**Kick-off: high-clearance field robot with a camera boom**

Crop research stations want to map weeds and disease several times a season without walking the plots. We will build a self-driving robot that straddles the crop and carries cameras on a wide boom. We expect to sell 25 a year. It is a middle-priced product: stations compare it with a season of hand scouting.

**Crop.** It straddles two rows, spaced 0.60 to 0.75 m in 50 mm steps and reset in the workshop. Plants are up to 0.65 m tall. Each alley has 0.35 m of bare soil, the middle one included.

**Cameras.** Four colour cameras and one multispectral camera with its daylight sensor, all bought. The outer lenses stand at least 4.5 m apart. Lens height is set by hand from 1.35 to 1.75 m. If a boom end catches a post, it must give way without bending the boom.

**Driving.** 1.4 m/s on the level, and a start on a 10 degree slope with 80 kg of payload on the frame. Four hours of scouting at 1 m/s per charge. 48 V, with about 1.6 kW installed. Satellite guidance.

**Safety.** An operator always supervises. A stop must be in reach on either side and from a distance, and bring the robot to rest within 1 m. It must hold on the slope without power, yet be towable when dead.

**Transport and weather.** Folded, it fits 2.5 m long, 2.5 m wide and 2.4 m high, and weighs under 280 kg empty. Electronics are protected to IP54.

**Making it.** We have saws, laser cutting, press brakes, welding, lathes, mills and printers. Regular suppliers do coating, plating, castings, mouldings, gears, rubber and circuit boards.

---

**What hangs in the alley**

The crop sets the shape. Below 0.65 m, only what fits a 0.35 m alley may hang down, and it needs room for steering error. Everything else belongs above the plants.

I take 220 kg empty, so 300 kg loaded. On firm soil with a rolling coefficient of 0.1, a 10 degree slope needs 300 × 9.81 × (0.174 + 0.098) = 800 N. With 600 mm tyres on two driven wheels that is 120 N m each. On soft level ground, at 0.15, it is 66 N m each.

Four driven and steered wheels would grip better, but they need four drives and four steering actuators. For a middle-priced machine I choose two driven wheels, steered by their speed difference, and two free casters. The boom and casters lead, so the cameras see the crop before the drive wheels reach it.

A motor and gearbox beside the wheel is the simplest drive. But a 185 mm motor next to a 160 mm tyre already takes 345 mm, before any structure. So the motor and gearbox stand above the rail, and a chain runs down inside a slim leg. From the leg's cover screws to the tyre's outer face is 270 mm.

The rails shift in steps of 50.8 mm a side, which follows the alleys: their middles move 50 mm for each 50 mm of row spacing. At every setting from 0.60 to 0.75 m, at least 33 mm is left each side of the wheel and leg.

**Getting 200 N m down a thin leg**

A 750 W motor at 3,000 rpm gives 2.4 N m. A 30:1 worm gearbox and a 14 to 28 tooth chain make 60:1. At 77 per cent efficiency the wheel gets 2.4 × 60 × 0.77 = 110 N m and turns at 50 rpm, which is 1.57 m/s. The driver's current limit allows a short 200 N m at the same efficiency. The chain then pulls 200 / 0.0709 = 2.8 kN, against about 22 kN breaking load for a 10B chain.

The worm costs efficiency, but it turns the drive through a right angle, so the motor stands upright over the wheel. At 30:1 it can't be trusted to lock itself. A spring brake in the motor therefore holds the robot: 4 × 60 = 240 N m a wheel, against 77 N m on the slope. A latching hand lever lifts the brake for towing, and a switch on it bars driving.

The leg is a folded 5052 hat section, 4.76 mm thick, with a welded web and end plates. Two M12 bolts 132 mm apart hold it to the rail. Under the brake, 800 N at the soil on a 728 mm lever puts 4.4 kN on each bolt. Tightened to 80 N m, each joint grips with about 10 kN, but that preload would crush a hollow rail, so solid blocks fill it there. Two screws in the same blocks lift the gearbox to tension the chain. Acetal guides stand 3 mm off each strand and keep the slack one from the leg's wall.

The 35 mm axle turns in two sealed 6007 bearings, 100 mm apart. The outer one is only 28.5 mm from the wheel's middle plane.

**A frame that changes width**

A fully welded frame would be lightest, but it would fix one row spacing. Instead a welded inner chassis carries the body, and two loose side rails carry the wheels. They cross in paired sleeves. Pins locate each sleeve, and jack screws take out the play through a pressure shoe.

The rails are 69.85 × 44.45 × 2.4 mm tube in 6061-T6. With half the loaded weight at mid-span, a rail bends with 1,470 × 1.457 / 4 = 535 N m, or 53 MPa. A bump that doubles this still leaves a factor of two on unwelded T6 tube. The caster strike estimated below is worse: up to 1,260 N m, or 125 MPa, which leaves 1.9 on a yield of 240 MPa. Welds would soften the tube to about 110 MPa and use up that margin, which is another reason to pin it.

The caster posts are different: they must be welded where their moment peaks. I estimate 1,260 N m when a caster meets a 50 mm edge at full speed, still to be tested. A 44.45 mm post with a 3.2 mm wall has a section modulus of about 6,200 mm³. Welded aluminium would yield near 680 N m, while S355 steel reaches about 2,200 N m. Each swivel runs in two taper roller bearings, as the trailing wheel loads it with a moment.

**A boom that gives way**

The boom spans 5.48 m. Its centre truss is clamped to two steel masts, and a wing hinges at each end. Powered lift would add an actuator for a setting made between runs. Clamps slacken with spanners instead, and the boom rests on pins in holes 50 mm apart. Bolts through the masts stop it 250 mm above and below the middle.

Rigid wings would pass a collision on to the truss. A 6.9 mm acetal pin, 48 mm from the hinge, locks each wing. At about 61 MPa it shears at 37.4 mm² × 61 × 0.048 = 110 N m, which is about 65 N at the tip. If the lower wing tube takes all of that, it sees 71 MPa beside its weld, below the 110 MPa at which it yields. The same pin locks the wing folded. Its 0.1 mm of play and the hinge's 0.19 mm let the tip rock up to 10 mm each way, the price of pins that slide by hand. Whether the outer cameras' pictures stay sharp is to be tested.

**Dry electronics, certain stops**

The 37 kg battery sits just ahead of the drive axle, for grip. At 1 m/s on soft ground the drives draw 441 / (0.77 × 0.85) = 670 W and the electronics some 140 W. From 4.8 kWh, with 80 per cent used, that gives 4.7 hours.

A folded aluminium hood laps down over the sills and seals on foam. The power electronics share one tray on rubber buffers. The camera computer has its own cabinet in the open front, and rain that blows in beside it drains through the floor.

Stop buttons on both sides and a radio stop share two monitored channels into a safety relay. It opens the contactors, cuts the drivers' torque input and drops the brakes.

A network switch on the boom feeds the cameras, so only one supply and one data cable cross to it, in a loop that takes up the height travel. Each motor lead also has a loop, for changes of track.

**Making 25 a year**

At this volume no tool for a moulded hood or cast leg pays back. Nearly everything is sawn tube, or laser-cut and folded sheet, then welded. Lugs are reamed in line after welding. Axle seats are ground after the hub flange is welded on, since welding pulls them out of true.

The chassis comes first, then sleeves, rails and caster posts. Each leg is built on the bench with its drive and bolted to its rail. Battery, tray, cabinet and hood follow, then masts and boom. For service, the battery slides out through the rear cover, and the hood lifts off once its plugs are parted at the side hatch, the motor leads are drawn out and the cable ties under its front end are cut.

**Check against the brief**

- Rows and alleys: met driving forward, with 33 mm spare at the tightest side. In reverse the casters swing about 300 mm sideways, into the plants, so it may back up only outside the crop. At 0.75 m the beacon moves to its second seat.
- Crop height: met. The lowest screw heads over the plants are at 750 mm. A mast-frame tube hangs to 357 mm on the centre line, so an odd number of rows is ruled out.
- Lens spread: met, 5.25 m.
- Lens height: met, 1.30 to 1.79 m for all five.
- Boom strike: the static sum holds; a strike at speed is to be tested.
- Speed: met by ratio, 1.57 m/s.
- Slope start with 80 kg: 200 N m against 120 N m, or 132 N m if the robot comes out at 250 kg. Tyre grip is to be tested, and so is the start itself, as a worm gear is less efficient from rest. A long climb exceeds the continuous 110 N m, so how long the motors can bear it is still to be worked out.
- Payload on the frame: missed, as nothing holds it yet. The frame is strong enough: all 800 N on one chassis rail gives 17 MPa. Still to be worked out are the payload's size, a place for it clear of the hatch, the stop buttons and the crop, and its mounting brackets, which the model doesn't have.
- Four hours: 4.7 estimated, or 4.4 if the robot comes out at 250 kg; to be tested.
- 48 V and about 1.6 kW: met as installed rating, with 2 × 750 W of motors and 140 W of electronics. With motor losses, full load draws about 1.9 kW.
- Satellite guidance: two antennas give position and heading; accuracy in the row is to be tested.
- Stop within 1 m: 0.06 m before the brakes bite, then about 0.6 m at 2 m/s² on the level; to be tested on wet soil, and by radio, whose own delay comes on top. Down a 10 degree slope gravity takes back 1.7 m/s², and from full speed the robot would run on for over 4 m. So the drive software, which isn't part of the model yet, must read the slope from the navigation unit and lower the speed limit evenly, from full speed on the level to 0.5 m/s at 10 degrees downhill. There it would stop in 0.02 + 0.5² / (2 × 0.3) = 0.44 m. That takes nearly all the grip I assume: below 1.83 m/s² of braking it would still miss, so the slope belongs in the wet soil test. Without a slope reading the limit must be 0.5 m/s everywhere. A wrong reading or a fault in this software would still bring the 4 m back, as neither is watched by the two monitored channels. A safety-rated check of speed against slope that trips them is still to be worked out before release.
- Stops in reach and by radio: met. The buttons are 1.14 m high and at most 0.44 m inboard of the tyres' outer faces. The radio stop also trips when its link is lost; its range is to be tested.
- People in its path: missed. The model has no bumper or person sensor, so supervision is essential. It is not enough when someone steps in front of a wheel, so before release the robot needs a safety-rated person sensor, proven in the crop, that trips the same two channels. Its type and place are still to be worked out: it must tell a person from 0.65 m plants, and from further off than the robot takes to stop.
- Holding on the slope: the brakes give 240 N m against 77 N m. Only the two drive tyres hold, so their grip on wet soil is to be tested.
- Towing: the release levers free the brakes. It must be slow, as the wheels then turn the worm backward; to be tested. From rest the worm may refuse to turn that way. Then each wheel needs a release between it and the gearbox, and none is drawn.
- Folded size: met at 2.27 × 2.19 m, and 2.18 m high with the boom fully raised.
- Mass: 220 kg estimated. A full tally may come nearer 250 kg, which still fits; to be weighed.
- IP54: to be tested.
- Middle price: not costed. Parts and working hours must be added up and set against a season of hand scouting.

design.py (build123d, millimetres) builds the pieces and their assembly, and ends with product, the parts list, where each made piece names the folder of its shop programs. Its other words: bodies: what moves as one, the first standing still; joins: how the copies of a body hold; joints: a tree, each at 0 in the pose drawn; stops: copies that meet at the end of a range; couples: gears, screws, belts and cables; rolls: how it runs on the floor; order: each copy with the way it comes from, and how far; show: about six seconds of the product at work; along: threaded on before the wire is fixed; bends: pressed aside as the other moves; carries: the load of its use; yearly: how many are made in a year; spec: the ratings, loads, sizes and flows of such a product; drives: what moves each axis; tools: tool points with their payload; harnesses: wires and cables with their ends, holds and runs, cut to length. Part 1 of 5:

FILE: design.py
"""High-clearance field robot with a camera boom: two chain-driven wheels, two casters, steering by wheel speed.

The origin lies on the soil under the middle of the drive axle. The boom end (-x) leads; left is -y.
"""

import math

from build123d import *


SIDES, HANDS = (-1, 1), ("left", "right")
UP, DOWN, FORE, AFT, LEFT, RIGHT = (0, 0, 1), (0, 0, -1), (-1, 0, 0), (1, 0, 0), (0, -1, 0), (0, 1, 0)
ON_BASE = (Align.CENTER, Align.CENTER, Align.MIN)

# Stock: sheet gauges, and box tubes as (width, height, wall)
PANEL_T, FLOOR_T, BRACKET_T, PLATE_T, HEAVY_T, CROWN_T = 1.52, 2.28, 3.04, 4.76, 6.35, 9.53
GASKET_T, GASKET_W = 5, 16  # soft EPDM foam
TUBE_W, TUBE_H, BOOM_W = 44.45, 69.85, 25.4
RAIL, SLEEVE = (TUBE_W, TUBE_H, 2.4), (50.8, 82.55, 2.8)
POST = (TUBE_W, TUBE_W, 3.2)  # steel, which yields at 2200 N m beside its welds too; a 50 mm edge at full speed asks about half of that
POST_SLEEVE, POST_SLEEVE_R = (*SLEEVE[:2], 2.4), 3.2  # mechanical steel tube, whose tight corners clear those of the top tube
MAST, ARM, BOOM = (TUBE_W, TUBE_W, 1.6), (38.1, TUBE_W, 2.1), (BOOM_W, BOOM_W, 1.6)
CHORD, WING = (BOOM_W, BOOM_W, 3.2), (BOOM_W, BOOM_W, 2.4)
VENT_D, DRAIN_D = 4, 10  # let air and water out of tubes that are welded shut
PLUG_DEPTH, PLUG_RIB, PLUG_RIB_ZS = 13, 0.9, (-3, -6, -9, -12)  # of the plugs in tube ends
EDGE = 0.6  # lead-in chamfer of turned pieces

# Fasteners, by thread: ISO metric, and the 5/8-11 UNC of survey antennas
SURVEY, SURVEY_PITCH = 15.875, 2.309
CLEAR = {3: 3.4, 4: 4.5, 5: 5.5, 6: 6.6, 8: 9, 10: 11, 12: 13, 16: 16.5, 20: 20.5}
FLATS = {4: 7, 5: 8, 6: 10, 8: 13, 10: 16, 12: 18, SURVEY: 23.8, 16: 24, 20: 30}
HEX_HEAD = {5: 3.5, 6: 4, 8: 5.3, 10: 6.4, 12: 7.5, SURVEY: 9.9, 16: 10, 20: 12.5}
HEX_KEY = {3: 2.5, 4: 3, 5: 4, 6: 5, 8: 6, 10: 8}
BUTTON_HEAD = {4: (7.6, 2.2, 2.5), 5: (9.5, 2.75, 3), 6: (10.5, 3.3, 4)}  # diameter, height, key
NUT_H = {5: (4.7, 6.2), 6: (5.2, 7), 8: (6.8, 9.2), 10: (8.4, 11.4), 16: (14.8, 19.6), 20: (18, 24)}  # plain, with insert
CLINCH = {5: (6.4, 8.7, 2), 6: (8.7, 11, 4)}  # hole, body, height
WASHER_T, JAM_NUT_H = 1.6, 4  # ISO 7089 M6 and M8, ISO 4035 M8
LEG_WASHER = (13, 30, 6)  # DIN 7349
COVER_POST_D, COVER_POST_L, LEG_POST_L = 7.1, 5, 8  # covers are screwed down on clinch standoffs M5
GASKET_GAP, LEG_GASKET_GAP = COVER_POST_L - PANEL_T, LEG_POST_L - PLATE_T  # the foam is squeezed by 30 and 35 %

# Frame
RAIL_Y, RAIL_Z, RAIL_FRONT, RAIL_REAR = 615, 728, -1533, 100
CROSS_XS, CROSS_L = (-1097, -192), 1660
SLEEVE_L, SLEEVE_PLATE = 110, 76
SLEEVE_SHIFT, POST_SLEEVE_SHIFT = [(h - 2 * wall - TUBE_H) / 2 for _, h, wall in (SLEEVE, POST_SLEEVE)]  # the tube lies on one wall; the shoe is on its other side
CROSS_Z = RAIL_Z + TUBE_H + 2 * SLEEVE[2] + HEAVY_T
DECK_Z = CROSS_Z + TUBE_H / 2
PIN_D, PIN_HOLE, PIN_PITCH, PIN_RING = 10, 10.5, 50.8, 44  # the coat leaves holes of 10.26 to 10.38; a pin is 10.7 over its ball
TRACK_HOLE = 11.5  # loose on the pins, so that any pair of holes takes them; the jack screws clamp
RAIL_BLOCK, RAIL_BLOCK_SHIFT = (63.5, 63.5, 39.4), 10  # fills the rail at each leg bolt, so that the bolt clamps solid metal
PIN_PAIR = (-PIN_PITCH / 2, PIN_PITCH / 2)
TRACK_YS = [s * (RAIL_Y + (k + 0.5) * PIN_PITCH) for s in SIDES for k in range(-4, 4)]
RAIL_HOLE_XS = [x + (k + 0.5) * PIN_PITCH for x in CROSS_XS for k in range(-3, 1)]
PAD_W, PAD_T, PAD_L, JACK_PITCH, JACK_L = 38.1, 12.7, 90, 56, 25
# At 12 N m a jack screw gives 7.5 kN. Its shoe leads that into the tube's side walls (28 MPa), and a sleeve holds 330 N m of roll and 820 of pitch without lifting.
SHOE, ARM_SHOE, SHOE_POCKET = (TUBE_W, HEAVY_T), (ARM[0], 19.05), (9, 2)  # width, thickness; the screws' tips keep a shoe in place by its pockets
CHASSIS_Y, CHASSIS_FRONT, CHASSIS_REAR = 335, -1295, 120
RIB_XS = (-640, -85, 60)
POST_X, POST_Y, POST_FOOT = -1457, RAIL_Y + TUBE_W + HEAVY_T, 404
POST_PLATE, POST_BOLTS, POST_HOLE = (127, 140), (84, 80.4), 10.2  # the bolts lie against the rail, so that the post cannot tilt
TOP_Z = 1392
POST_TOP = TOP_Z - TUBE_H / 2 - POST_SLEEVE[2]

# Casters; heights along the swivel count from the top of the fork's crown
CASTER_D, CASTER_W, CASTER_RIM, CASTER_SEAT, CASTER_HUB = 360, 150, 224, 202, 90
TRAIL, CROWN_Z, CROWN_L, FORK_GAP, CHEEK_W, CHEEK_TIP = 122, 396, 72, 166, 62, 30
SWIVEL_D, SWIVEL_FLAT, SWIVEL_SEAT, SWIVEL_BORE = 63, 31, 55, 49  # seats of 32006 bearings
SWIVEL_X = POST_X - TUBE_W / 2 - SWIVEL_FLAT
SWIVEL_FOOT, SWIVEL_TOP, SWIVEL_CAP, TAPER_T, CUP_T = 4, 129, 60, 17, 13
CONE_BACKS = (14, 97)  # the stem's lock nut only takes the play out of the cones
STEM_D, STEM_COLLAR, STEM_SPIGOT, STEM_THREAD, STEM_TOP = 30, 38, 32, 16, 126
STEM_RELIEF = (13, 4)  # diameter and width
STEM_WASHER = (17, 40, 6)  # DIN 7349
BOND_GAP = 0.12  # welding draws the swivel housing oval, so cups and seal are set in retaining compound
BEARING_FLOAT = 0.2  # between outer rings and shoulders, so that clamping the inner rings loads no ball
CASTER_AXLE, CASTER_BEARING = 20, (20, 47, 14)  # bearing 6204

# Drive wheels; sizes along the axle count outward from the leg's face on the rail
WHEEL_D, WHEEL_W, WHEEL_Y, LUGS, LUG_H = 600, 160, 710, 18, 18
RIM_D, RIM_SEAT, RIM_W, DISC_T = 390, 355, 124, 4
DISC_SLOTS, DISC_SLOT_W, DISC_SLOT_ANGLE = 4, 9, 56  # between the welds of disc and rim
STUDS, STUD_PCD, HUB_PILOT, HUB_D, HUB_T, PILOT_H = 5, 127, 88, 162, 10, 6  # wheel standard 5 on 5 inch
STUD_D, STUD_PITCH, STUD_L, STUD_HOLE = 12.7, 1.27, 38, 14  # 1/2-20 UNF, with a knurled neck
NUT_SEAT, NUT_CONE, SEAT_H, WHEEL_NUT = 20, 15, 6, (20.6, 16)  # 60 degree seat: its mouth, the nut's small end, its height over the hub; the nut's flats and height
AXLE_Z = WHEEL_D / 2
LEG_Y = RAIL_Y - TUBE_W / 2
LEG_W, LEG_BRIM, LEG_DEPTH, LEG_BEND, LEG_LOW, LEG_HIGH, LEG_BOLT_X = 176, 236, 65, 6, -95, 652, 66
LEG_INSIDE = LEG_W - 2 * PLATE_T
LEG_HOLE = 12.5
LEG_PLATE = (154, 50)  # tapped for the leg bolts, which end flush with it, outside the chain's plane
LEG_WEB, LEG_WEB_AT = (95, 385), -45  # closes the hat to a box between sprocket and rail, against twist
COVER_SCREWS = [(s * 107, h) for s in SIDES for h in (-42, 275, 592)]
HUB_FACE = 117
AXLE_D, AXLE_SEAL, AXLE_SPIGOT, AXLE_BEARING = 35, 42, 36, (35, 62, 14)  # bearing 6007
BEARING_AT = (-18.5, 81.5)
AXLE_SEAT, AXLE_RELIEF = AXLE_D + 0.01, (34.4, 3)  # ground to k5, and the run-out of the grinding wheel
HOUSING_SEAT = AXLE_BEARING[1] - 0.01  # K7; both fits take 15 um of the bearing's 24 um (C3)
HOUSING_PILOT, HOUSING_D, HOUSING_FLANGE, HOUSING_T, HOUSING_BORE, HOUSING_END, HOUSING_PCD = 72, 74, 118, 16, 55, 103, 96
HOUSING_SCREWS = 4
CHAIN_PITCH, CHAIN_ROLLER, CHAIN_LINKS, CHAIN_AT, CHAIN_CENTRES = 15.875, 10.16, 94, -27, 578.4  # ISO 606 10B-1
PINION_N, SPROCKET_N, TOOTH_T, SPROCKET_L = 14, 28, 9.1, 32
PINION_R, SPROCKET_R = [CHAIN_PITCH / 2 / math.sin(math.pi / n) for n in (PINION_N, SPROCKET_N)]
CHAIN_LEAN, CHAIN_PLATE = math.degrees(math.asin((SPROCKET_R - PINION_R) / CHAIN_CENTRES)), 14.6
GUIDE, GUIDE_PLAY, GUIDE_PITCH, GUIDE_PILOT = (12.7, 31.75, 180), 3, 120, 3.9  # a plastic bar beside each strand keeps the slack one off the leg's wall
PINION_HUB, SPROCKET_HUB, TAPER_BUSH = 52, 90, 70  # bush 2012 grips the axle with 280 N m before its key bears; the brake gives 240
SPROCKET_FACE = CHAIN_AT + TOOTH_T / 2
SPROCKET_END = SPROCKET_FACE - SPROCKET_L
SHAFT_END = SPROCKET_END + 0.5  # short of the hub's face, so that the end washer clamps
WORM_KEY_L = 63  # DIN 6885 A
KEY = (28, 10, 8)  # DIN 6885 B, in open keyways; in the pressed-on pinion 74 MPa at the peak and 89 under the brake
KEY_AT = SHAFT_END + KEY[0] / 2
OUTPUT_D, OUTPUT_COLLAR, PINION_BORE, END_WASHER = 28, 40, 32, 46
GEAR_RATIO, GEAR_CENTRES, GEAR_HALF, GEAR_BACK, GEAR_W, GEAR_HUB = 30, 75, 86, 119, 112, 120  # NMRV 075
GEAR_PILOT, GEAR_PCD, GEAR_BOSS, GEAR_FLANGE, GEAR_TOP = 95, 115, 140, 140, 168
GEAR_MID = HEAVY_T + GEAR_W / 2
GEAR_SCREW_ANGLES = (0, 45, 135, 180, 270)  # five of the gearbox's eight holes, which the chain leaves free for the key
TENSION = (-3, 17)  # the gearbox's travel from where a new chain is taut: 2.3 % of wear, or two links
TENSION_X, TENSION_THREAD = 43, 20  # two screws stand in the rail blocks and lift the gearbox by their heads
OUTPUT_Z = AXLE_Z + CHAIN_CENTRES
MOTOR_D, MOTOR_H, MOTOR_PILOT, MOTOR_PCD, MOTOR_SHAFT = 185, 121, 110, 130, 19
MOTOR_Y, MOTOR_Z = LEG_Y + GEAR_MID, OUTPUT_Z + GEAR_TOP
MOTOR_OUTLET = 108  # height of the leads above the flange
COWL_R = 56  # the room of brake and encoder, walled off from the cooling slots
RELEASE_Z, RELEASE_X, RELEASE_L = 86, 97, 50  # the brake's hand release on the motor's rear, for towing: a quarter turn, where it stays
RELEASE_SWITCH, RELEASE_SWITCH_X, BRAKE_Z = (6.4, 20, 12), 50, 66  # under the cowl; it opens as the lever leaves its rest, and so bars driving

# Body
FLOOR_Z, FLOOR_FRONT, FLOOR_LIP = DECK_Z + FLOOR_T, -1300, 54
LEDGE_XS, LEDGE_Y = (-740, -280), 440
HOOD_Y, HOOD_TOP, HOOD_CHAMFER, HOOD_BEND, HOOD_REAR = 360, 1390, 72, 3, 125
HOOD_SEAM = -1095  # hood and visor are two blanks, welded and dressed flush
VISOR_FOOT, VISOR_BROW = -1290, -1345
INSIDE_Y = HOOD_Y - PANEL_T
SILL_W, SILL_T, SILL_FRONT, SILL_REAR = 31.75, 3.2, -1285, HOOD_REAR  # the hood laps down over the sills, which sheds the rain
SILL_SCREW_XS, SILL_SCREW_Z = (-1235, -565, -190, 70), FLOOR_Z + 20
BULKHEAD_X, WALL_X, HOOP_W = -1038, 118, 28
WALL_SCREWS = {BULKHEAD_X: [(-1052, 1081), (-1052, 1272)], WALL_X: [(104, 1081)]}
HOOP_SCREWS = sum(WALL_SCREWS.values(), [])
HOOD_SCREWS = [(x, SILL_SCREW_Z) for x in SILL_SCREW_XS] + HOOP_SCREWS
HOOP_INSET, HOOP_POST_D, TAPE_W = PANEL_T + GASKET_GAP, 8.7, 8  # the hood is screwed down on standoffs M6, over foam tape
LAP = 26  # a cover's overlap round its opening
HATCH, HATCH_AT = (340, 374), (-868, 1122)
REAR_COVER, REAR_COVER_Z = (610, 378), 1038  # the battery slides out over its sill
STOP_AT, STOP_W, STOP_SCREWS = (-560, 1138), 68, [(-20, -27), (20, 27)]
SOUNDER_AT, SOUNDER_D, SOUNDER_THREAD = (-560, 1248), 92, 40
MOTOR_GLAND_AT, MOTOR_THREAD = (-205, 1096), 32  # EN 62444 gland M32; it stays on the motor's lead, whose plugs pass its nut and its hole in the hood
AERIAL_XS, AERIAL_HS = (-955, -885), (104, 90)
DISH_D, DISH_H, DISH_JACK, ROOF_GLAND_X = 146, 62, 16, -150
BEACON_Y, BEACON_D, BEACON_H = -795, 102, 128
SPARE_BEACON_Y, BEACON_ACCESS = -565, 17.5  # the beacon's seat at the wide tracks, and the hole for its screw's head
SADDLE, SADDLE_BOLT_Y = (84, 160, 24), 62
CABINET_X, CABINET_BACK, CABINET_Y, CABINET_TOP, CABINET_FOOT = -1260, BULKHEAD_X - PANEL_T - GASKET_GAP, 290, 1295, 26
CABINET_FOOT_Y, CABINET_POST_L = CABINET_Y + 15, 6  # the feet are screwed down on standoffs M6, over the floor seal
CABINET_SCREWS = [(x, s * CABINET_FOOT_Y) for s in SIDES for x in (-1225, -1140)]
FLOOR_DRAINS = [(BULKHEAD_X - 14, s * CABINET_FOOT_Y) for s in SIDES]  # let out the rain that the open front catches beside the cabinet
DOOR, DOOR_AT = (424, 376), (62, 1100)
VENT_AT, RESET_AT, KEY_SWITCH_AT = (-85, 980), (70, 962), (-190, 1112)
BULKHEAD_GLANDS, BULKHEAD_THREAD = [(0, 1040), (100, 1335)], 20
CABINET_GLAND, CABINET_THREAD = (-1190, 40), 20
ISOLATOR_AT, MAIN_FUSE_AT, CHARGE_AT = (-200, 1275), (0, 1275), (200, 1275)

BATTERY, BATTERY_X, BATTERY_POLE = (270, 520, 220), -60, (105, 200)
RUNNER, RUNNER_YS = (31.75, 31.75, 1.6), (-210, 0, 210)
BATTERY_Z = FLOOR_Z + RUNNER[1]
BATTERY_TOP = BATTERY_Z + BATTERY[2]
STRAP_XS, STRAP_W, STRAP_FOOT = (-150, 0), 40, 36
STRAP_SCREW_Y, STRAP_PAD_Y, BATTERY_PLAY = BATTERY[1] / 2 + 22, BATTERY[1] / 2 - 26, 1
STRAP_H = BATTERY_TOP - FLOOR_Z + GASKET_GAP + FLOOR_T
CHOCK, CHOCK_L, CHOCK_SCREWS = (38.1, 63.5, PLATE_T), 300, [(26, -120), (26, 120)]
TRAY, TRAY_X, BUFFER_H = (620, 520), -670, 20
TRAY_Z = FLOOR_Z + BUFFER_H + FLOOR_T
BUFFERS = [(TRAY_X + x, y) for x in (-290, 290) for y in (-240, 240)] + [(TRAY_X - 45, 0)]
FOOT_T = 4  # mounting flange of the bought units
DRIVER, DRIVER_ATS = (190, 110, 48), [(-560, s * 190) for s in SIDES]
FUSE_BLOCK, FUSE_AT = (130, 130, 34), (-440, 0)
CONTACTOR, CONTACTOR_ATS = (84, 46, 58), [(-625, s * 45) for s in SIDES]
CONVERTER, CONVERTER_AT = (150, 80, 40), (-790, -60)
NAVIGATOR, NAVIGATOR_AT = (170, 66, 44), (-850, 225)
SAFETY_RELAY, SAFETY_AT = (128, 45, 84), (-840, -190)
RADIO_STOP, RADIO_STOP_AT = (104, 90, 40), (-922, -85)
MAIN_FUSE = (130, 80, 34)
ISOLATOR_DEEP, ISOLATOR_STUD = 44, 18
BOOT_D, BOOT_H, BOOT_WALL, BOOT_TAIL = 26, 21, 2, (30, 19, 19)  # over every stud that the isolator leaves live
COMPUTER, COMPUTER_AT = (190, 240, 76), (-1150, 0)
BOARD, BOARD_AT, BOARD_HOLES, STANDOFF_H = (170, 110, 1.6), (-850, 130), [(x, y) for x in (-80, 0, 80) for y in (-50, 50)], 12
STANDOFF_D, TIE_MOUNT = 4.2, (28, 28, 6)
BOARD_Z = TRAY_Z - FLOOR_T + STANDOFF_H
BOARD_PLUGS = {  # what each serves, its middle on the board, and its nets from pin 1 on
    "J1": ("supply", 12, -44, ["VIN", "GND"]), "J2": ("computer", -66, -44, ["PC_24V", "GND", "CANH", "CANL"]),
    "J3": ("key and reset", -46, -44, ["KEY_24V", "KEY", "STOP_A", "RESET"]), "J4": ("navigator", -52, 44, ["NAV_24V", "GND", "CANH", "CANL"]),
    "J5": ("left drive", 57, -44, ["CANH", "CANL", "GND", "STO_L", "COIL_L", "CONTACTORS", "RESET", "MIRROR"]),
    "J6": ("right drive", 57, 44, ["CANH", "CANL", "GND", "STO_R", "COIL_R", "CONTACTORS", "MIRROR", "START"]),
    "J7": ("left brake", 75, -28, ["SAFE_L", "BRAKE_L", "LEVER", "READY"]), "J8": ("right brake", 75, 26, ["SAFE_R", "BRAKE_R", "UNPLUGGED", "LEVER"]),
    "J9": ("left stop", -21, 44, ["RADIO_A", "LOOP_A", "RADIO_B", "LOOP_B", "WARN_24V", "SOUNDERS"]),
    "J10": ("right stop", 21, 44, ["LOOP_A", "STOP_A", "LOOP_B", "STOP_B", "WARN_24V", "SOUNDERS"]), "J11": ("beacon", -69, 44, ["WARN_24V", "BEACON"]),
    "J12": ("safety inputs", -20, -44, ["READY", "GND", "TEST_A", "STOP_A", "TEST_B", "STOP_B", "START"]),
    "J13": ("safety contacts", 29, -44, ["LEFT_24V", "SAFE_L", "RIGHT_24V", "SAFE_R"]), "J14": ("charge interlock", 75, 0, ["KEY", "UNPLUGGED"]),
    "J15": ("radio stop", -62, 4, ["NAV_24V", "GND", "CANH", "CANL", "TEST_A", "RADIO_A", "TEST_B", "RADIO_B"])}

# Masts
MAST_X, MAST_Y, MAST_TOP = -1565, 475, 2080
BAR_TOP = DECK_Z - RAIL[2]
BAR_Z = BAR_TOP - TUBE_W / 2
BRACE_Y, BRACE_ANGLE = 34, 45
STAND_FOOT, STAND_PIN_Z, GUSSET = 357, 430, 142
ARM_END, ARM_BOLT_X = -1135, -1245  # the bolt only keeps an arm in; two jack screws clamp it against the receiver's roof
ARM_JACK_X = CHASSIS_FRONT + SLEEVE_L / 2

# Boom
CHORD_ZS = (1595, 1770)
LIFT = 250  # each way, between two stop bolts
BOOM_X, CARRIER_X = -1690, MAST_X - (TUBE_W + BOOM_W) / 2
CARRIER_HALF, CENTRE_HALF, KNUCKLE_Y = 530, 1002, 1030
UPRIGHT_YS, CARRIER_UPRIGHT_YS, TIE_YS, MID_BAR_Z = (200, 520), (60, 410), (-410, 0, 410), 1672
CLAMP, CLAMP_PITCH, ROLLER = (92, 38.1), 62, (8.4, 16, 40)  # with the clamps slack, rollers on their bolts guide the boom
CLAMP_T = 12.7  # the clamp bolts take 12 N m, which bends a plate with 88 MPa; it yields at 33 N m
REST_Z, REST_PITCH, REST_GRIP = CHORD_ZS[0] - (CLAMP[1] + PIN_D) / 2, 50, 60  # the lower clamps rest on a pin in each mast
STOP_BOLT_ZS = (CHORD_ZS[0] - LIFT - (CLAMP[1] + FLATS[8]) / 2, CHORD_ZS[1] + LIFT + (CLAMP[1] + FLATS[8]) / 2)
LUG_L, LUG_R, KNUCKLE_FOOT = 100, 22, 1535
# A plastic pin ahead of the knuckle locks a wing, spread or stowed. It shears at 110 N m, which is 65 N on the tip; the chords yield at 170 N m.
LOCK_R, LOCK_HOLE, LOCK_EAR, STOW = 48, 7, 12, 90
SHEAR_PIN_D, SHEAR_PIN_L, SHEAR_KNOB = LOCK_HOLE - 0.1, 20, (20, 28)
CLIP_WIRE, CLIP_L, CLIP_HOLE, CLIP_DROP = 1.6, 36, 2, 12.5  # the pin slides in by hand, and an R-clip under the lugs keeps it there
KNUCKLE_PLAY = 2  # between the upper lugs
KNUCKLE_PIN, KNUCKLE_HOLE = (23.812, 3.2), 24  # diameter and wall; the lugs are reamed in line after welding
STUB_ZS = (CHORD_ZS[0] + PLATE_T, CHORD_ZS[1] - PLATE_T - KNUCKLE_PLAY)
STUB_Y, ROOT_Y, TIP_Y = KNUCKLE_Y + 28, KNUCKLE_Y + 116, 2740
CHORD_CORNER = Vector(KNUCKLE_Y - CENTRE_HALF, BOOM_W / 2)  # stops the lock lug: by its ear forward, by its edge backward
SWING_FORE, SWING_AFT = [turn - math.degrees(math.atan2(CHORD_CORNER.Y, CHORD_CORNER.X) + math.asin(half / CHORD_CORNER.length)) for turn, half in ((90, LOCK_EAR), (180, LUG_R))]
WING_RISE, BRACE_RISE = 1.7, 6.9  # top and lower chord, in degrees
STRUT_Y, DROP_Y, DROP_FOOT = 1385, 2665, 1620
CAMERA, LENS, CAMERA_OFFSET, CAMERA_BOLTS, CAMERA_SCREWS = (46, 46, 45), (36, 60), 42, 28, 24
LENS_THREAD, LENS_PITCH, LENS_SPIGOT = 25.4, 0.794, 4  # C-mount
CAMERA_SINK = 9  # for ISO 10642 M4
CAMERA_DROP = 26  # from the lower bolt to the camera's underside
NOSE_X, NOSE_W, NOSE_LOW, NOSE_HIGH, NOSE_TAB, NOSE_ARM_Y, NOSE_SPLAY = -1905, 84, 1544, 1730, 52, 20, 30
KEEL_X, KEEL_FOOT, KEEL_STAY_Z, KEEL_RISE = (BOOM_X + CARRIER_X) / 2, 1474, 1492, 17
NOSE_CAMERA, NOSE_CAMERA_Z, NOSE_LENS = (62, 62, 86), 1618, (46, 66)
STALK_LEAN, STALK_L = 24, 235
SWITCH, SWITCH_Y = (116, 146, 26), -291
ACCESS_HOLE = 10  # lets the head of a switch screw into its chord


# Shapes that many pieces share

def tan(angle):
    return math.tan(math.radians(angle))


def polar(radius, angle):
    return radius * math.cos(math.radians(angle)), radius * math.sin(math.radians(angle))


def bolt_circle(pcd, count=4, start=45):
    return [polar(pcd / 2, start + 360 * k / count) for k in range(count)]


def corners(w, h):
    return [(a * w / 2, b * h / 2) for a in SIDES for b in SIDES]


def at(x, y, z, axis=UP, across=None):
    """A place whose z lies along axis, and whose x along across."""
    return Location(Plane((x, y, z), x_dir=across or (RIGHT if axis[0] else AFT), z_dir=axis))


def peg(d, length, *places, mode=Mode.ADD):
    """Adds a cylinder that stands on each place."""
    with Locations(*places or [(0, 0, 0)]):
        Cylinder(d / 2, length, align=ON_BASE, mode=mode)


def drill(d, length, *places):
    peg(d, length, *places, mode=Mode.SUBTRACT)


def block(size, *places, radius=0, mode=Mode.ADD):
    """Adds a box with rounded upright edges that stands on each place."""
    with BuildPart(mode=Mode.PRIVATE) as one:
        Box(*size, align=ON_BASE)
        if radius:
            fillet(one.edges().filter_by(Axis.Z), radius)
    with Locations(*places or [(0, 0, 0)]):
        add(one.part, mode=mode)


def turned(*outline):
    """A solid of revolution about z, from its half section as (radius, z)."""
    with BuildPart() as body:
        with BuildSketch(Plane.XZ):
            with BuildLine():
                Polyline(*outline, close=True)
            make_face()
        revolve(axis=Axis.Z)
    return body.part


def steps(start, *lands, bore=False):
    """The contour of lands (diameter, end) that follow each other from start, with each outer corner chamfered."""
    into = EDGE if bore else -EDGE
    points = []
    for k, (d, end) in enumerate(lands):
        proud = [not 0 <= n < len(lands) or (lands[n][0] - d) / into > 2 for n in (k - 1, k + 1)]
        ramp = EDGE if k and abs(lands[k - 1][0] - d) < 0.1 else 0  # from one fit to the next
        points += [(d / 2 + into, start), (d / 2, start + EDGE)] if proud[0] else [(d / 2, start + ramp)]
        points += [(d / 2, end - EDGE), (d / 2 + into, end)] if proud[1] else [(d / 2, end)]
        start = end
    return points


def ring(bore, outside, low, high):
    return turned((bore / 2, low), (outside / 2, low), (outside / 2, high), (bore / 2, high))


def shaft(contour):
    return turned((0, contour[0][1]), *contour, (0, contour[-1][1]))


def tube(stock, low, high, mitres=(0, 0), across=(), through=(), radius=0):
    """Box tube along z. Mitres tilt the ends about x; holes (z, diameter) run across (x) or through (y)."""
    w, h, wall = stock
    with BuildPart() as bar:
        with BuildSketch(Plane.XY.offset(low - h)):
            for size, corner, mode in ((0, radius, Mode.ADD), (2 * wall, radius - wall, Mode.SUBTRACT)):
                if corner > 0:
                    RectangleRounded(w - size, h - size, corner, mode=mode)
                else:
                    Rectangle(w - size, h - size, mode=mode)
        extrude(amount=high - low + 2 * h)
        split(bisect_by=Plane((0, 0, low), z_dir=(0, -tan(mitres[0]), 1)), keep=Keep.TOP)
        split(bisect_by=Plane((0, 0, high), z_dir=(0, -tan(mitres[1]), 1)), keep=Keep.BOTTOM)
        for d in {d for _, d in across}:
            drill(d, w, *[at(-w / 2, 0, z, AFT) for z, size in across if size == d])
        for d in {d for _, d in through}:
            drill(d, h, *[at(0, -h / 2, z, RIGHT) for z, size in through if size == d])
    return bar.part


def steel_tube(stock, low, high, **features):
    return tube(stock, low, high, radius=2 * stock[2], **features)


def folded(plane, points, t, length, radius=None):
    """Sheet of thickness t, folded along points and drawn out along the plane's normal; the metal lies left of the line."""
    radius = radius or t
    line = [Vector(p) for p in points]
    normals = [Vector(a.Y - b.Y, b.X - a.X).normalized() for a, b in zip(line, line[1:])]
    pairs = list(zip(normals[:1] + normals, normals + normals[-1:]))
    other = [p + (m + n) * (t / (1 + m.dot(n))) for p, (m, n) in zip(line, pairs)]
    lefts = [m.cross(n).Z > 0 for m, n in pairs[1:-1]]
    with BuildPart() as sheet:
        with BuildSketch(plane):
            with BuildLine():
                FilletPolyline(*line, radius=[radius + t * left for left in lefts])
                FilletPolyline(*other, radius=[radius + t * (not left) for left in lefts])
                Line(line[0], other[0])
                Line(line[-1], other[-1])
            make_face()
        extrude(amount=length, dir=plane.z_dir)
    return sheet.part


def plate(size, t, radius=4, holes=(), d=0):
    """A flat rectangle on z = 0 with round corners and holes of one size."""
    with BuildPart() as flat:
        block((*size, t), radius=radius)
        if holes:
            drill(d, t, *holes)
    return flat.part


def rim_screws(size, columns=3, rows=3):
    """Screw places round a cover, in the middle of its overlap."""
    w, h = size[0] - LAP, size[1] - LAP
    return [(w * (i / (columns - 1) - 0.5), h * (j / (rows - 1) - 0.5)) for i in range(columns) for j in range(rows) if i in (0, columns - 1) or j in (0, rows - 1)]


def opening(size, screws, place):
    """Cuts the window under a cover, and the holes of its standoffs."""
    block((size[0] - 2 * LAP, size[1] - 2 * LAP, PANEL_T), place, radius=12, mode=Mode.SUBTRACT)
    drill(COVER_POST_D, PANEL_T, *[place * Pos(p) for p in screws])


def keyway(width, length, floor, middle):
    """Cuts a keyway with round ends into the +x side of a shaft."""
    with BuildSketch(Plane.YZ.offset(floor), mode=Mode.PRIVATE) as slot:
        with Locations((0, middle)):
            SlotOverall(length, width, rotation=90)
    extrude(slot.sketch, width, dir=AFT, mode=Mode.SUBTRACT)


def keyed_bore(d, width, depth, low, length):
    """Cuts a bore whose keyway looks along +x."""
    drill(d, length, (0, 0, low))
    block((d / 2 + depth, width, length), (d / 4 + depth / 2, 0, low), mode=Mode.SUBTRACT)


def feet(size):
    """The fixing holes in a bought unit's flange."""
    return corners(size[0] - 14, size[1] - 24) if size[1] > 100 else [(s * (size[0] / 2 - 7), 0) for s in SIDES]


def cased(size, fins=0):
    """A bought unit's case on its mounting flange, with cooling grooves along both sides."""
    length, width, height = size
    with BuildPart() as case:
        add(plate((length, width), FOOT_T, holes=feet(size), d=CLEAR[5]))
        block((length - 30, width, height), radius=4)
        if fins:
            block((4, 8, height), *[(x.position.X, s * width / 2, FOOT_T) for x in GridLocations(9, 0, fins, 1) for s in SIDES], mode=Mode.SUBTRACT)
    return case.part


def terminals(d, *places):
    """Adds a stud terminal on each place: a pad for the cable lug, the stud and its nut."""
    peg(2.2 * d, 3, *places)
    peg(d, 6 + d, *places)
    with Locations(*places):
        add(hexagon(FLATS[d], 5.5, 0.8 * d))


# Standard parts

def hexagon(flats, low, height):
    with BuildPart() as prism:
        with BuildSketch(Plane.XY.offset(low)):
            RegularPolygon(flats / 2, 6, major_radius=False)
        extrude(amount=height)
    return prism.part


def shank(d, length):
    return turned((0, 0), (d / 2, 0), (d / 2, 0.5 - length), (d / 2 - 0.5, -length), (0, -length))


def make_hex_bolt(d, length):
    with BuildPart() as bolt:
        add(shank(d, length))
        add(hexagon(FLATS[d], 0, HEX_HEAD[d]))
    return bolt.part


def make_cap_screw(d, length):
    with BuildPart() as screw:
        add(shank(d, length))
        peg(1.5 * d + 1, d)
        add(hexagon(HEX_KEY[d], 0.45 * d, d), mode=Mode.SUBTRACT)
    return screw.part


def make_button_screw(d, length):
    head, high, key = BUTTON_HEAD[d]
    with BuildPart() as screw:
        peg(head, high)
        fillet(screw.edges().sort_by(Axis.Z)[-1], 0.85 * high)
        add(shank(d, length))
        add(hexagon(key, 0.4 * high, high), mode=Mode.SUBTRACT)
    return screw.part


def make_countersunk_screw(d, length):
    with BuildPart() as screw:
        add(turned((0, 0), (1.12 * d, 0), (d / 2, -0.62 * d), (d / 2, -length), (0, -length)))
        add(hexagon(0.625 * d, -0.44 * d, d), mode=Mode.SUBTRACT)
    return screw.part


def make_tapping_screw(d, length):
    with BuildPart() as screw:
        add(turned((0, 0.83 * d), (0.64 * d, 0.83 * d), (0.95 * d, 0.48 * d), (0.95 * d, 0), (d / 2, 0), (d / 2, 0.8 * d - length), (0.5, -length), (0, -length)))
        add(hexagon(0.8 * d, 0.4 * d, d), mode=Mode.SUBTRACT)
    return screw.part


def make_nut(d):
    with BuildPart() as nut:
        add(hexagon(FLATS[d], 0, NUT_H[d][0]))
        peg(0.92 * FLATS[d], NUT_H[d][1])
        drill(d, NUT_H[d][1])
    return nut.part


def make_plain_nut(d, height):
    with BuildPart() as nut:
        add(hexagon(FLATS[d], 0, height))
        drill(d, height)
    return nut.part


def make_wheel_stud():
    with BuildPart() as bolt:
        add(shank(STUD_D, STUD_L))
        add(shank(STUD_HOLE + 0.04, HUB_T - 1))
        peg(20, 4)
    return bolt.part


def make_wheel_nut():
    flats, height = WHEEL_NUT
    cone = (NUT_SEAT + 0.4 - NUT_CONE) / 2 / tan(30)
    with BuildPart() as nut:
        Cone(NUT_CONE / 2, NUT_SEAT / 2 + 0.2, cone, align=ON_BASE)
        add(hexagon(flats, cone, height - cone))
        drill(STUD_D, height)
    return nut.part


def make_panel_nut(d):
    with BuildPart() as nut:
        add(hexagon(round(1.1 * d + 3), 0, 4))
        drill(d, 4)
    return nut.part


def make_clinch_nut(d):
    hole, body, high = CLINCH[d]
    return turned((d / 2, -0.9), (hole / 2, -0.9), (hole / 2, 0), (body / 2, 0), (body / 2, high), (d / 2, high))


def make_key(width, height, length):
    with BuildPart() as key:
        with BuildSketch():
            SlotOverall(length, width)
        extrude(amount=height)
    return key.part


def make_sprocket_key():
    with BuildPart() as key:
        block(KEY)
    return key.part


def make_inner_ring(size):
    bore, outside, width = size
    r, rim = bore / 2, bore / 2 + 0.16 * (outside - bore)
    return turned((r, 0.5), (r + 0.5, 0), (rim, 0), (rim, width), (r + 0.5, width), (r, width - 0.5))


def make_outer_ring(size):
    """The outer ring with balls and seals, which lie a little under its faces."""
    bore, outside, width = size
    r, wall = outside / 2, 0.14 * (outside - bore)
    lip = bore / 2 + 0.16 * (outside - bore) + 0.05
    half = [(lip, 0.3), (r - wall, 0.3), (r - wall, 0), (r - 0.5, 0), (r, 0.5)]
    return turned(*half, *[(x, width - z) for x, z in half[::-1]])


def make_taper_cup():
    return turned((22.2, 0), (SWIVEL_SEAT / 2 - 0.5, 0), (SWIVEL_SEAT / 2, 0.5), (SWIVEL_SEAT / 2, CUP_T), (26, CUP_T))


def make_taper_cone():
    r = STEM_D / 2
    return turned((r, 0), (18, 0), (18, 2), (22.73, 2), (25.95, CUP_T), (25, 14.5), (21, 14.5), (21, TAPER_T), (r + 0.5, TAPER_T), (r, TAPER_T - 0.5))


def make_shaft_seal(bore, outside):
    """DIN 3760 A, 7 wide; the open side looks along +z."""
    r, rim = bore / 2, outside / 2
    return turned((r + 1.5, 0), (rim - 0.5, 0), (rim, 0.7), (rim, 6.3), (rim - 0.5, 7), (rim - 2.2, 7), (rim - 2.2, 2), (r + 2.4, 2), (r + 2.4, 6.6), (r + 1.6, 6.6), (r, 5.2), (r, 4.6), (r + 1.4, 2))


def make_detent_pin(grip, ball=True):
    """The spring ball looks along +x, and the ring hangs toward -y."""
    with BuildPart() as pin:
        add(shank(PIN_D, grip + 10))
        peg(15, 3)
        peg(PIN_D, 13)
        if ball:  # the rest pins are drawn with their ball pressed in
            with Locations((PIN_D / 2 - 1.3, 0, -grip - 1.7)):
                Sphere(2)
        with Locations(Pos(0, 0, 9) * Rot(55, 0, 0) * Pos(0, 0, PIN_RING / 2) * Rot(90, 0, 0)):
            Torus(PIN_RING / 2, 2.5)
    return pin.part


def make_lock_clip():
    """The straight leg lies along x through the shear pin, and the loop toward -x."""
    grip, loop, bend, y = (SHEAR_PIN_D + CLIP_WIRE) / 2, 2.4 * CLIP_WIRE, 2 * CLIP_WIRE, 3.2 * CLIP_WIRE
    x = math.sqrt((grip + bend) ** 2 - y ** 2)  # the bends before and behind the pin have their centres at (-x, y) and (x, y)
    back = -x - math.sqrt((bend + loop) ** 2 - (y - loop) ** 2)
    off_loop, on_pin, tip = loop / (loop + bend), grip / (grip + bend), CLIP_L + back - loop - CLIP_WIRE / 2
    with BuildPart() as clip:
        with BuildLine() as wire:
            last = Line((tip, 0), (back, 0))
            for point in ((back - off_loop * (x + back), loop + off_loop * (y - loop)), (-on_pin * x, on_pin * y), (on_pin * x, on_pin * y), Vector(x, y) + Vector(polar(bend, -40))):
                last = TangentArc(last @ 1, point, tangent=last % 1)
        with BuildSketch(Plane.YZ.offset(tip)):
            Circle(CLIP_WIRE / 2)
        sweep(path=wire.line)
    return clip.part


def make_gland(thread, cable):
    with BuildPart() as gland:
        peg(1.15 * thread, 0.7 * thread + 14)
        fillet(gland.edges().sort_by(Axis.Z)[-1], 0.2 * thread)
        add(hexagon(1.25 * thread + 1, 0, 6))
        add(hexagon(1.25 * thread, 9, 0.35 * thread))
        peg(thread, 10, (0, 0, -10))
        drill(cable, 3 * thread, (0, 0, -10))
    return gland.part


BONDED_SEAL, BONDED_SEAL_T, BONDED_LIP = (16.7, 19.3, 24), 1.5, 0.22  # diameters of lip, bond and rim; the lip stands out each side


def make_bonded_seal_ring():
    return ring(*BONDED_SEAL[1:], 0, BONDED_SEAL_T)


def make_bonded_seal_lip():
    r, bond = BONDED_SEAL[0] / 2, BONDED_SEAL[1] / 2
    half = [(r, 0.45), (r + 0.3, -BONDED_LIP), (r + 0.65, -BONDED_LIP), (bond, 0)]
    return turned(*half, *[(x, BONDED_SEAL_T - z) for x, z in half[::-1]])


def make_buffer():
    with BuildPart() as buffer:
        peg(25, BUFFER_H)
        peg(6, BUFFER_H + 24, (0, 0, -12))
    return buffer.part


# Frame

def make_side_rail():
    """The rail blocks go in by the open rear end."""
    return tube(RAIL, RAIL_FRONT, RAIL_REAR, across=[(x, TRACK_HOLE) for x in RAIL_HOLE_XS] + [(s * LEG_BOLT_X, LEG_HOLE) for s in SIDES], through=[(s * TENSION_X, CLEAR[8]) for s in SIDES])


def round_tube(stock, low, high):
    return ring(stock[0] - 2 * stock[1], stock[0], low, high)


def make_rail_block():
    """The leg bolt runs along z through the origin; the tension screw comes from +y."""
    _, high, wide = RAIL_BLOCK
    under = at(TENSION_X - LEG_BOLT_X, -high / 2, 0, RIGHT)
    with BuildPart() as filler:
        block(RAIL_BLOCK, (-RAIL_BLOCK_SHIFT, 0, -wide / 2))
        drill(LEG_HOLE, wide, (0, 0, -wide / 2))
        drill(8, high, under)
        drill(CLEAR[8], high - TENSION_THREAD, under)
    return filler.part


def make_cross_tube():
    return tube(RAIL, -CROSS_L / 2, CROSS_L / 2, across=[(y, TRACK_HOLE) for y in TRACK_YS])


def make_top_tube():
    """The beacon's screw goes in through the hole below its seat."""
    with BuildPart() as bar:
        add(tube(RAIL, -CROSS_L / 2, CROSS_L / 2, across=[(y, TRACK_HOLE) for y in TRACK_YS if abs(y) > POST_Y - 4 * PIN_PITCH]))
        for y in (BEACON_Y, SPARE_BEACON_Y):
            drill(CLEAR[10], RAIL[2], at(0, TUBE_H / 2, y, LEFT))
            drill(BEACON_ACCESS, RAIL[2], at(0, -TUBE_H / 2, y, RIGHT))
    return bar.part


def make_receiver():
    """The chassis rail ahead of the front cross tube; a mast arm plugs into it."""
    with BuildPart() as receiver:
        add(tube(RAIL, CHASSIS_FRONT, CROSS_XS[0] - TUBE_W / 2))
        drill(PIN_HOLE, TUBE_W, at(-TUBE_W / 2, BAR_Z - CROSS_Z, ARM_BOLT_X, AFT))
        drill(CLEAR[8], RAIL[2], *[at(0, -TUBE_H / 2, ARM_JACK_X + s * JACK_PITCH / 2, RIGHT) for s in SIDES])
    return receiver.part


def make_chassis_rail():
    return tube(RAIL, CROSS_XS[0] + TUBE_W / 2, CROSS_XS[1] - TUBE_W / 2, across=[(CROSS_XS[0] + 330 + x, TRACK_HOLE) for x in PIN_PAIR])


def make_chassis_tail():
    return tube(RAIL, CROSS_XS[1] + TUBE_W / 2, CHASSIS_REAR)


def make_floor_rib():
    return tube(BOOM, TUBE_W / 2 - CHASSIS_Y, CHASSIS_Y - TUBE_W / 2, across=[(0, VENT_D)])


def pinned_sleeve(stock, shift, radius=0):
    """The jack screws come from +y; the tube inside is centred on the origin."""
    with BuildPart() as sleeve:
        with Locations((0, shift, 0)):
            add(tube(stock, -SLEEVE_L / 2, SLEEVE_L / 2, radius=radius))
        drill(PIN_HOLE, stock[0], *[at(-stock[0] / 2, 0, z, AFT) for z in PIN_PAIR])
        drill(CLEAR[8], stock[1], *[at(0, 0, s * JACK_PITCH / 2, RIGHT) for s in SIDES])
    return sleeve.part


def make_sleeve():
    return pinned_sleeve(SLEEVE, SLEEVE_SHIFT)


def make_post_sleeve():
    return pinned_sleeve(POST_SLEEVE, POST_SLEEVE_SHIFT, POST_SLEEVE_R)


def make_jack_pad():
    with BuildPart() as pad:
        block((PAD_W, PAD_T, PAD_L), (0, PAD_T / 2, -PAD_L / 2))
        drill(8, PAD_T, *[at(0, 0, s * JACK_PITCH / 2, RIGHT) for s in SIDES])
    return pad.part


def make_post_pad():
    return make_jack_pad()


def shoe(width, t):
    """A pressure plate whose face on the tube is y = 0."""
    with BuildPart() as bar:
        block((width, t, SLEEVE_L), (0, t / 2, -SLEEVE_L / 2))
        drill(*SHOE_POCKET, *[at(0, t, s * JACK_PITCH / 2, LEFT) for s in SIDES])
    return bar.part


def make_sleeve_shoe():
    return shoe(*SHOE)


def make_arm_shoe():
    return shoe(*ARM_SHOE)


def make_sleeve_plate():
    return plate((SLEEVE_PLATE, SLEEVE_PLATE), HEAVY_T)


def make_post():
    return steel_tube(POST, POST_FOOT, POST_TOP)


def make_post_plate():
    return plate(POST_PLATE, HEAVY_T, 8, corners(*POST_BOLTS), POST_HOLE)


def make_back_plate():
    return make_post_plate()


# Casters

SWIVEL_OUTSIDE = steps(SWIVEL_FOOT, (SWIVEL_D, SWIVEL_TOP))
SWIVEL_INSIDE = steps(SWIVEL_FOOT, (SWIVEL_SEAT + BOND_GAP, CONE_BACKS[0] + TAPER_T), (SWIVEL_BORE, CONE_BACKS[1] - TAPER_T), (SWIVEL_SEAT + BOND_GAP, SWIVEL_TOP), bore=True)
STEM_NECK = CONE_BACKS[1] - 2
STEM_CONTOUR = steps(-CROWN_T - 5, (STEM_SPIGOT - 0.2, 0), (STEM_COLLAR, CONE_BACKS[0]), (STEM_D - 0.02, STEM_NECK), (STEM_RELIEF[0], STEM_NECK + STEM_RELIEF[1]), (STEM_THREAD, STEM_TOP))


def make_swivel_housing():
    with BuildPart() as housing:
        add(turned(*SWIVEL_OUTSIDE, *SWIVEL_INSIDE[::-1]))
        block((10, SWIVEL_D, SWIVEL_TOP), (SWIVEL_FLAT + 5, 0, 0), mode=Mode.SUBTRACT)
    return housing.part


def make_swivel_cap():
    # The ribs are larger when free; they are drawn at the size of the bore
    seat = SWIVEL_SEAT + BOND_GAP
    with BuildPart() as cap:
        peg(SWIVEL_CAP, 5)
        fillet(cap.edges().sort_by(Axis.Z)[-1], 1.5)
        add(ring(seat - 5.6, seat - 2.4, -PLUG_DEPTH, 0))
        add([ring(seat - 3, seat, z, z + PLUG_RIB) for z in PLUG_RIB_ZS])
    return cap.part


def make_stem():
    return shaft(STEM_CONTOUR)


def make_fork_crown():
    return plate((CROWN_L, FORK_GAP), CROWN_T, 0, [(0, 0)], STEM_SPIGOT)


def make_fork_cheek():
    """In the fork's side view, with the origin on the swivel axis at the crown's top."""
    axle = Vector(TRAIL, CASTER_D / 2 - CROWN_Z)
    along = (axle + Vector(0, CROWN_T)).normalized()
    tip, side = axle + along * CHEEK_TIP, Vector(-along.Y, along.X) * CHEEK_W / 2
    with BuildPart() as cheek:
        with BuildSketch() as outline:
            Polygon((CROWN_L / 2, -3), (-CROWN_L / 2, -3), (-CROWN_L / 2, -CROWN_T - 2), tip - side, tip + side, (CROWN_L / 2, -CROWN_T - 2), align=None)
            fillet(outline.vertices().sort_by(Axis.Y)[:2], 8)
        extrude(amount=HEAVY_T / 2, both=True)
        drill(CLEAR[CASTER_AXLE], HEAVY_T, (axle.X, axle.Y, -HEAVY_T / 2))
    return cheek.part


# Spacers as (bore, outside, length)
WHEEL_SPACER, HUB_SPACER = [(CLEAR[CASTER_AXLE], 28, length) for length in ((FORK_GAP - CASTER_HUB) / 2, CASTER_HUB - 2 * CASTER_BEARING[2])]
BEARING_SPACER, SPROCKET_SPACER = [(AXLE_D + 0.3, 41, length) for length in (BEARING_AT[1] - BEARING_AT[0] - AXLE_BEARING[2], BEARING_AT[0] - SPROCKET_FACE)]


def spacer_contours(size):
    bore, outside, length = size
    return steps(0, (outside, length)), steps(0, (bore, length), bore=True)


def spacer(size):
    outside, inside = spacer_contours(size)
    return turned(*outside, *inside[::-1])


def make_wheel_spacer():
    return spacer(WHEEL_SPACER)


def make_hub_spacer():
    return spacer(HUB_SPACER)


def both_halves(*half):
    return [*half, *[(r, -z) for r, z in half[::-1]]]


def make_caster_rim():
    """Two pressed halves, bolted together on a hub."""
    flange, seat, hub, bore = CASTER_RIM / 2, CASTER_SEAT / 2, CASTER_HUB / 2, (CASTER_BEARING[1] - 0.01) / 2
    shoulder = hub - CASTER_BEARING[2] - BEARING_FLOAT / 2
    with BuildPart() as rim:
        add(turned(*both_halves((bore - 3, shoulder), (bore, shoulder), (bore, hub), (28, hub), (28, 8), (40, 3), (74, 3), (83, 12), (87, 38), (seat - 5, 44), (seat - 2, 60), (seat + 3, 65),
                                (flange, 65), (flange, 61), (seat, 60), (seat, 42), (89, 36), (85, 8), (80, 1))))
        for x, y in bolt_circle(116):
            with Locations((x, y, 0)):
                add(hexagon(13, -9, 18))
        peg(8, 30, at(85, 0, 22, (-0.6, 0, 0.8)))  # valve
    return rim.part


def carcass(seat, flange, bead, half, crown, wall):
    """A hollow tyre about z without its tread; the beads lie against the rim's flanges at z = +-bead."""
    belly, shoulder = (flange + crown) / 2, crown - 0.2 * half
    with BuildPart() as tyre:
        with BuildSketch(Plane.XZ):
            with BuildLine():
                for s in SIDES:
                    Polyline((flange, s * bead), (seat, s * bead), (seat, s * (bead - wall)), (flange + 2, s * (bead - wall)), (belly, s * (half - wall)),
                             (shoulder - wall / 2, s * (0.82 * half - wall / 2)), (crown - 1.5 * wall, s * 0.35 * half))
                    ThreePointArc((flange, s * bead), (belly, s * half), (shoulder, s * 0.82 * half))
                ThreePointArc((shoulder, -0.82 * half), (crown, 0), (shoulder, 0.82 * half))
                Line((crown - 1.5 * wall, -0.35 * half), (crown - 1.5 * wall, 0.35 * half))
            make_face()
        revolve(axis=Axis.Z)
    return tyre.part


def make_caster_tyre():
    with BuildPart() as tyre:
        add(carcass(CASTER_SEAT / 2, CASTER_RIM / 2, 60, CASTER_W / 2, CASTER_D / 2, 6))
        for z, sink in ((10, 4), (28, 7), (46, 12)):  # ribs
            for s in SIDES:
                add(ring(CASTER_D - 2 * sink, CASTER_D + 2, s * z - 2, s * z + 2), mode=Mode.SUBTRACT)
    return tyre.part


# Drive legs: z runs outward along the axle, y up

GEAR_SCREWS = [polar(GEAR_PCD / 2, angle) for angle in GEAR_SCREW_ANGLES]
WHEEL_STUDS = bolt_circle(STUD_PCD, STUDS, -90)
HAT = [(LEG_BRIM / 2, PLATE_T - LEG_DEPTH), (LEG_W / 2, PLATE_T - LEG_DEPTH), (LEG_W / 2, 0)]
HAT += [(-x, z) for x, z in HAT[::-1]]
GUIDES = [Rot(0, 0, s * CHAIN_LEAN) * at(s * (SPROCKET_R + GUIDE_PLAY + (CHAIN_PLATE + GUIDE[0]) / 2), CHAIN_CENTRES / 2, LEG_WEB_AT, (0, -s, 0), (s, 0, 0)) for s in SIDES]
GUIDE_SCREWS = [guide * at(0, -BRACKET_T, s * GUIDE_PITCH / 2, LEFT) for guide in GUIDES for s in SIDES]

def make_leg():
    """A hat section that is open toward the crop."""
    with BuildPart() as leg:
        add(folded(Plane.XZ.offset(PLATE_T - LEG_HIGH), HAT, PLATE_T, LEG_HIGH - LEG_LOW - 2 * PLATE_T, LEG_BEND))
        with BuildSketch():
            Circle(HOUSING_PILOT / 2 + 0.15)
            with Locations(*bolt_circle(HOUSING_PCD, HOUSING_SCREWS)):
                Circle(CLEAR[8] / 2)
            with Locations(*[(s * LEG_BOLT_X, RAIL_Z - AXLE_Z) for s in SIDES]):
                Circle(LEG_HOLE / 2)
            with Locations((0, CHAIN_CENTRES + sum(TENSION) / 2)):
                SlotCenterToCenter(TENSION[1] - TENSION[0], OUTPUT_COLLAR + 6, rotation=90)
                with Locations(*GEAR_SCREWS):
                    SlotCenterToCenter(TENSION[1] - TENSION[0], CLEAR[8], rotation=90)
        extrude(amount=-PLATE_T, mode=Mode.SUBTRACT)
        drill(COVER_POST_D, PLATE_T, *[(x, y, -LEG_DEPTH) for x, y in COVER_SCREWS])
    return leg.part


def make_leg_end():
    """Covers the whole end of the hat with its brims. It is welded tight all along, and dressed flush under the gasket."""
    with BuildPart() as end:
        with BuildSketch():
            with BuildLine():
                FilletPolyline(*HAT, radius=[LEG_BEND, LEG_BEND + PLATE_T, LEG_BEND + PLATE_T, LEG_BEND])
                Polyline(HAT[-1], *[(s * LEG_BRIM / 2, -LEG_DEPTH) for s in SIDES], HAT[0])
            make_face()
        extrude(amount=PLATE_T)
    return end.part


def make_leg_web():
    return plate((LEG_INSIDE, LEG_WEB[1] - LEG_WEB[0]), BRACKET_T, 2, [(p.position.X, p.position.Y - sum(LEG_WEB) / 2) for p in GUIDE_SCREWS], CLEAR[5])


def make_leg_plate():
    return plate(LEG_PLATE, CROWN_T, 4, [(s * LEG_BOLT_X, 0) for s in SIDES], 12)


def make_chain_guide():
    """Stands on the web at y = 0; the chain runs along its -x face, and the mitred ends lead it on."""
    t, high, length = GUIDE
    with BuildPart() as guide:
        with BuildSketch(Plane.XZ):
            Polygon((t / 2, -length / 2), (t / 2, length / 2), (-t / 2, length / 2 - t), (-t / 2, t - length / 2), align=None)
        extrude(amount=high, dir=RIGHT)
        drill(GUIDE_PILOT, high, *[at(0, 0, s * GUIDE_PITCH / 2, RIGHT) for s in SIDES])
    return guide.part


LEG_MIDDLE = (0, (LEG_HIGH + LEG_LOW) / 2)


def leg_lid(t, hole):
    with BuildPart() as lid:
        block((LEG_BRIM, LEG_HIGH - LEG_LOW, t), LEG_MIDDLE, radius=3)
        drill(hole, t, *COVER_SCREWS)
    return lid.part


def make_leg_cover():
    return leg_lid(FLOOR_T, CLEAR[5])


def make_leg_gasket():
    with BuildPart() as frame:
        add(leg_lid(GASKET_T, COVER_POST_D))
        block((LEG_BRIM - 2 * GASKET_W - 8, LEG_HIGH - LEG_LOW - GASKET_W, GASKET_T), LEG_MIDDLE, radius=6, mode=Mode.SUBTRACT)
    return frame.part


AXLE_SHOULDER = BEARING_AT[1] + AXLE_BEARING[2]
HOUSING_OUTSIDE = steps(BEARING_AT[0], (HOUSING_PILOT, 0), (HOUSING_FLANGE, HOUSING_T), (HOUSING_D, HOUSING_END))
HOUSING_INSIDE = steps(BEARING_AT[0], (HOUSING_SEAT, BEARING_AT[0] + AXLE_BEARING[2] + BEARING_FLOAT), (HOUSING_BORE, BEARING_AT[1]), (HOUSING_SEAT, HOUSING_END), bore=True)
AXLE_CONTOUR = steps(SHAFT_END, (AXLE_D - 0.03, BEARING_AT[0]), (AXLE_SEAT, AXLE_SHOULDER - AXLE_RELIEF[1]), (AXLE_RELIEF[0], AXLE_SHOULDER),
                     (AXLE_SEAL, HUB_FACE - HUB_T), (AXLE_SPIGOT - 0.05, HUB_FACE + PILOT_H))
HUB_OUTSIDE = steps(HUB_FACE - HUB_T, (HUB_D, HUB_FACE), (HUB_PILOT - 0.2, HUB_FACE + PILOT_H))
WELD_BEVEL = 4  # on the outer face, away from the axle's seats
HUB_INSIDE = [*steps(HUB_FACE - HUB_T, (AXLE_SPIGOT, HUB_FACE), bore=True)[:2], (AXLE_SPIGOT / 2, HUB_FACE + PILOT_H - WELD_BEVEL), (AXLE_SPIGOT / 2 + WELD_BEVEL, HUB_FACE + PILOT_H)]
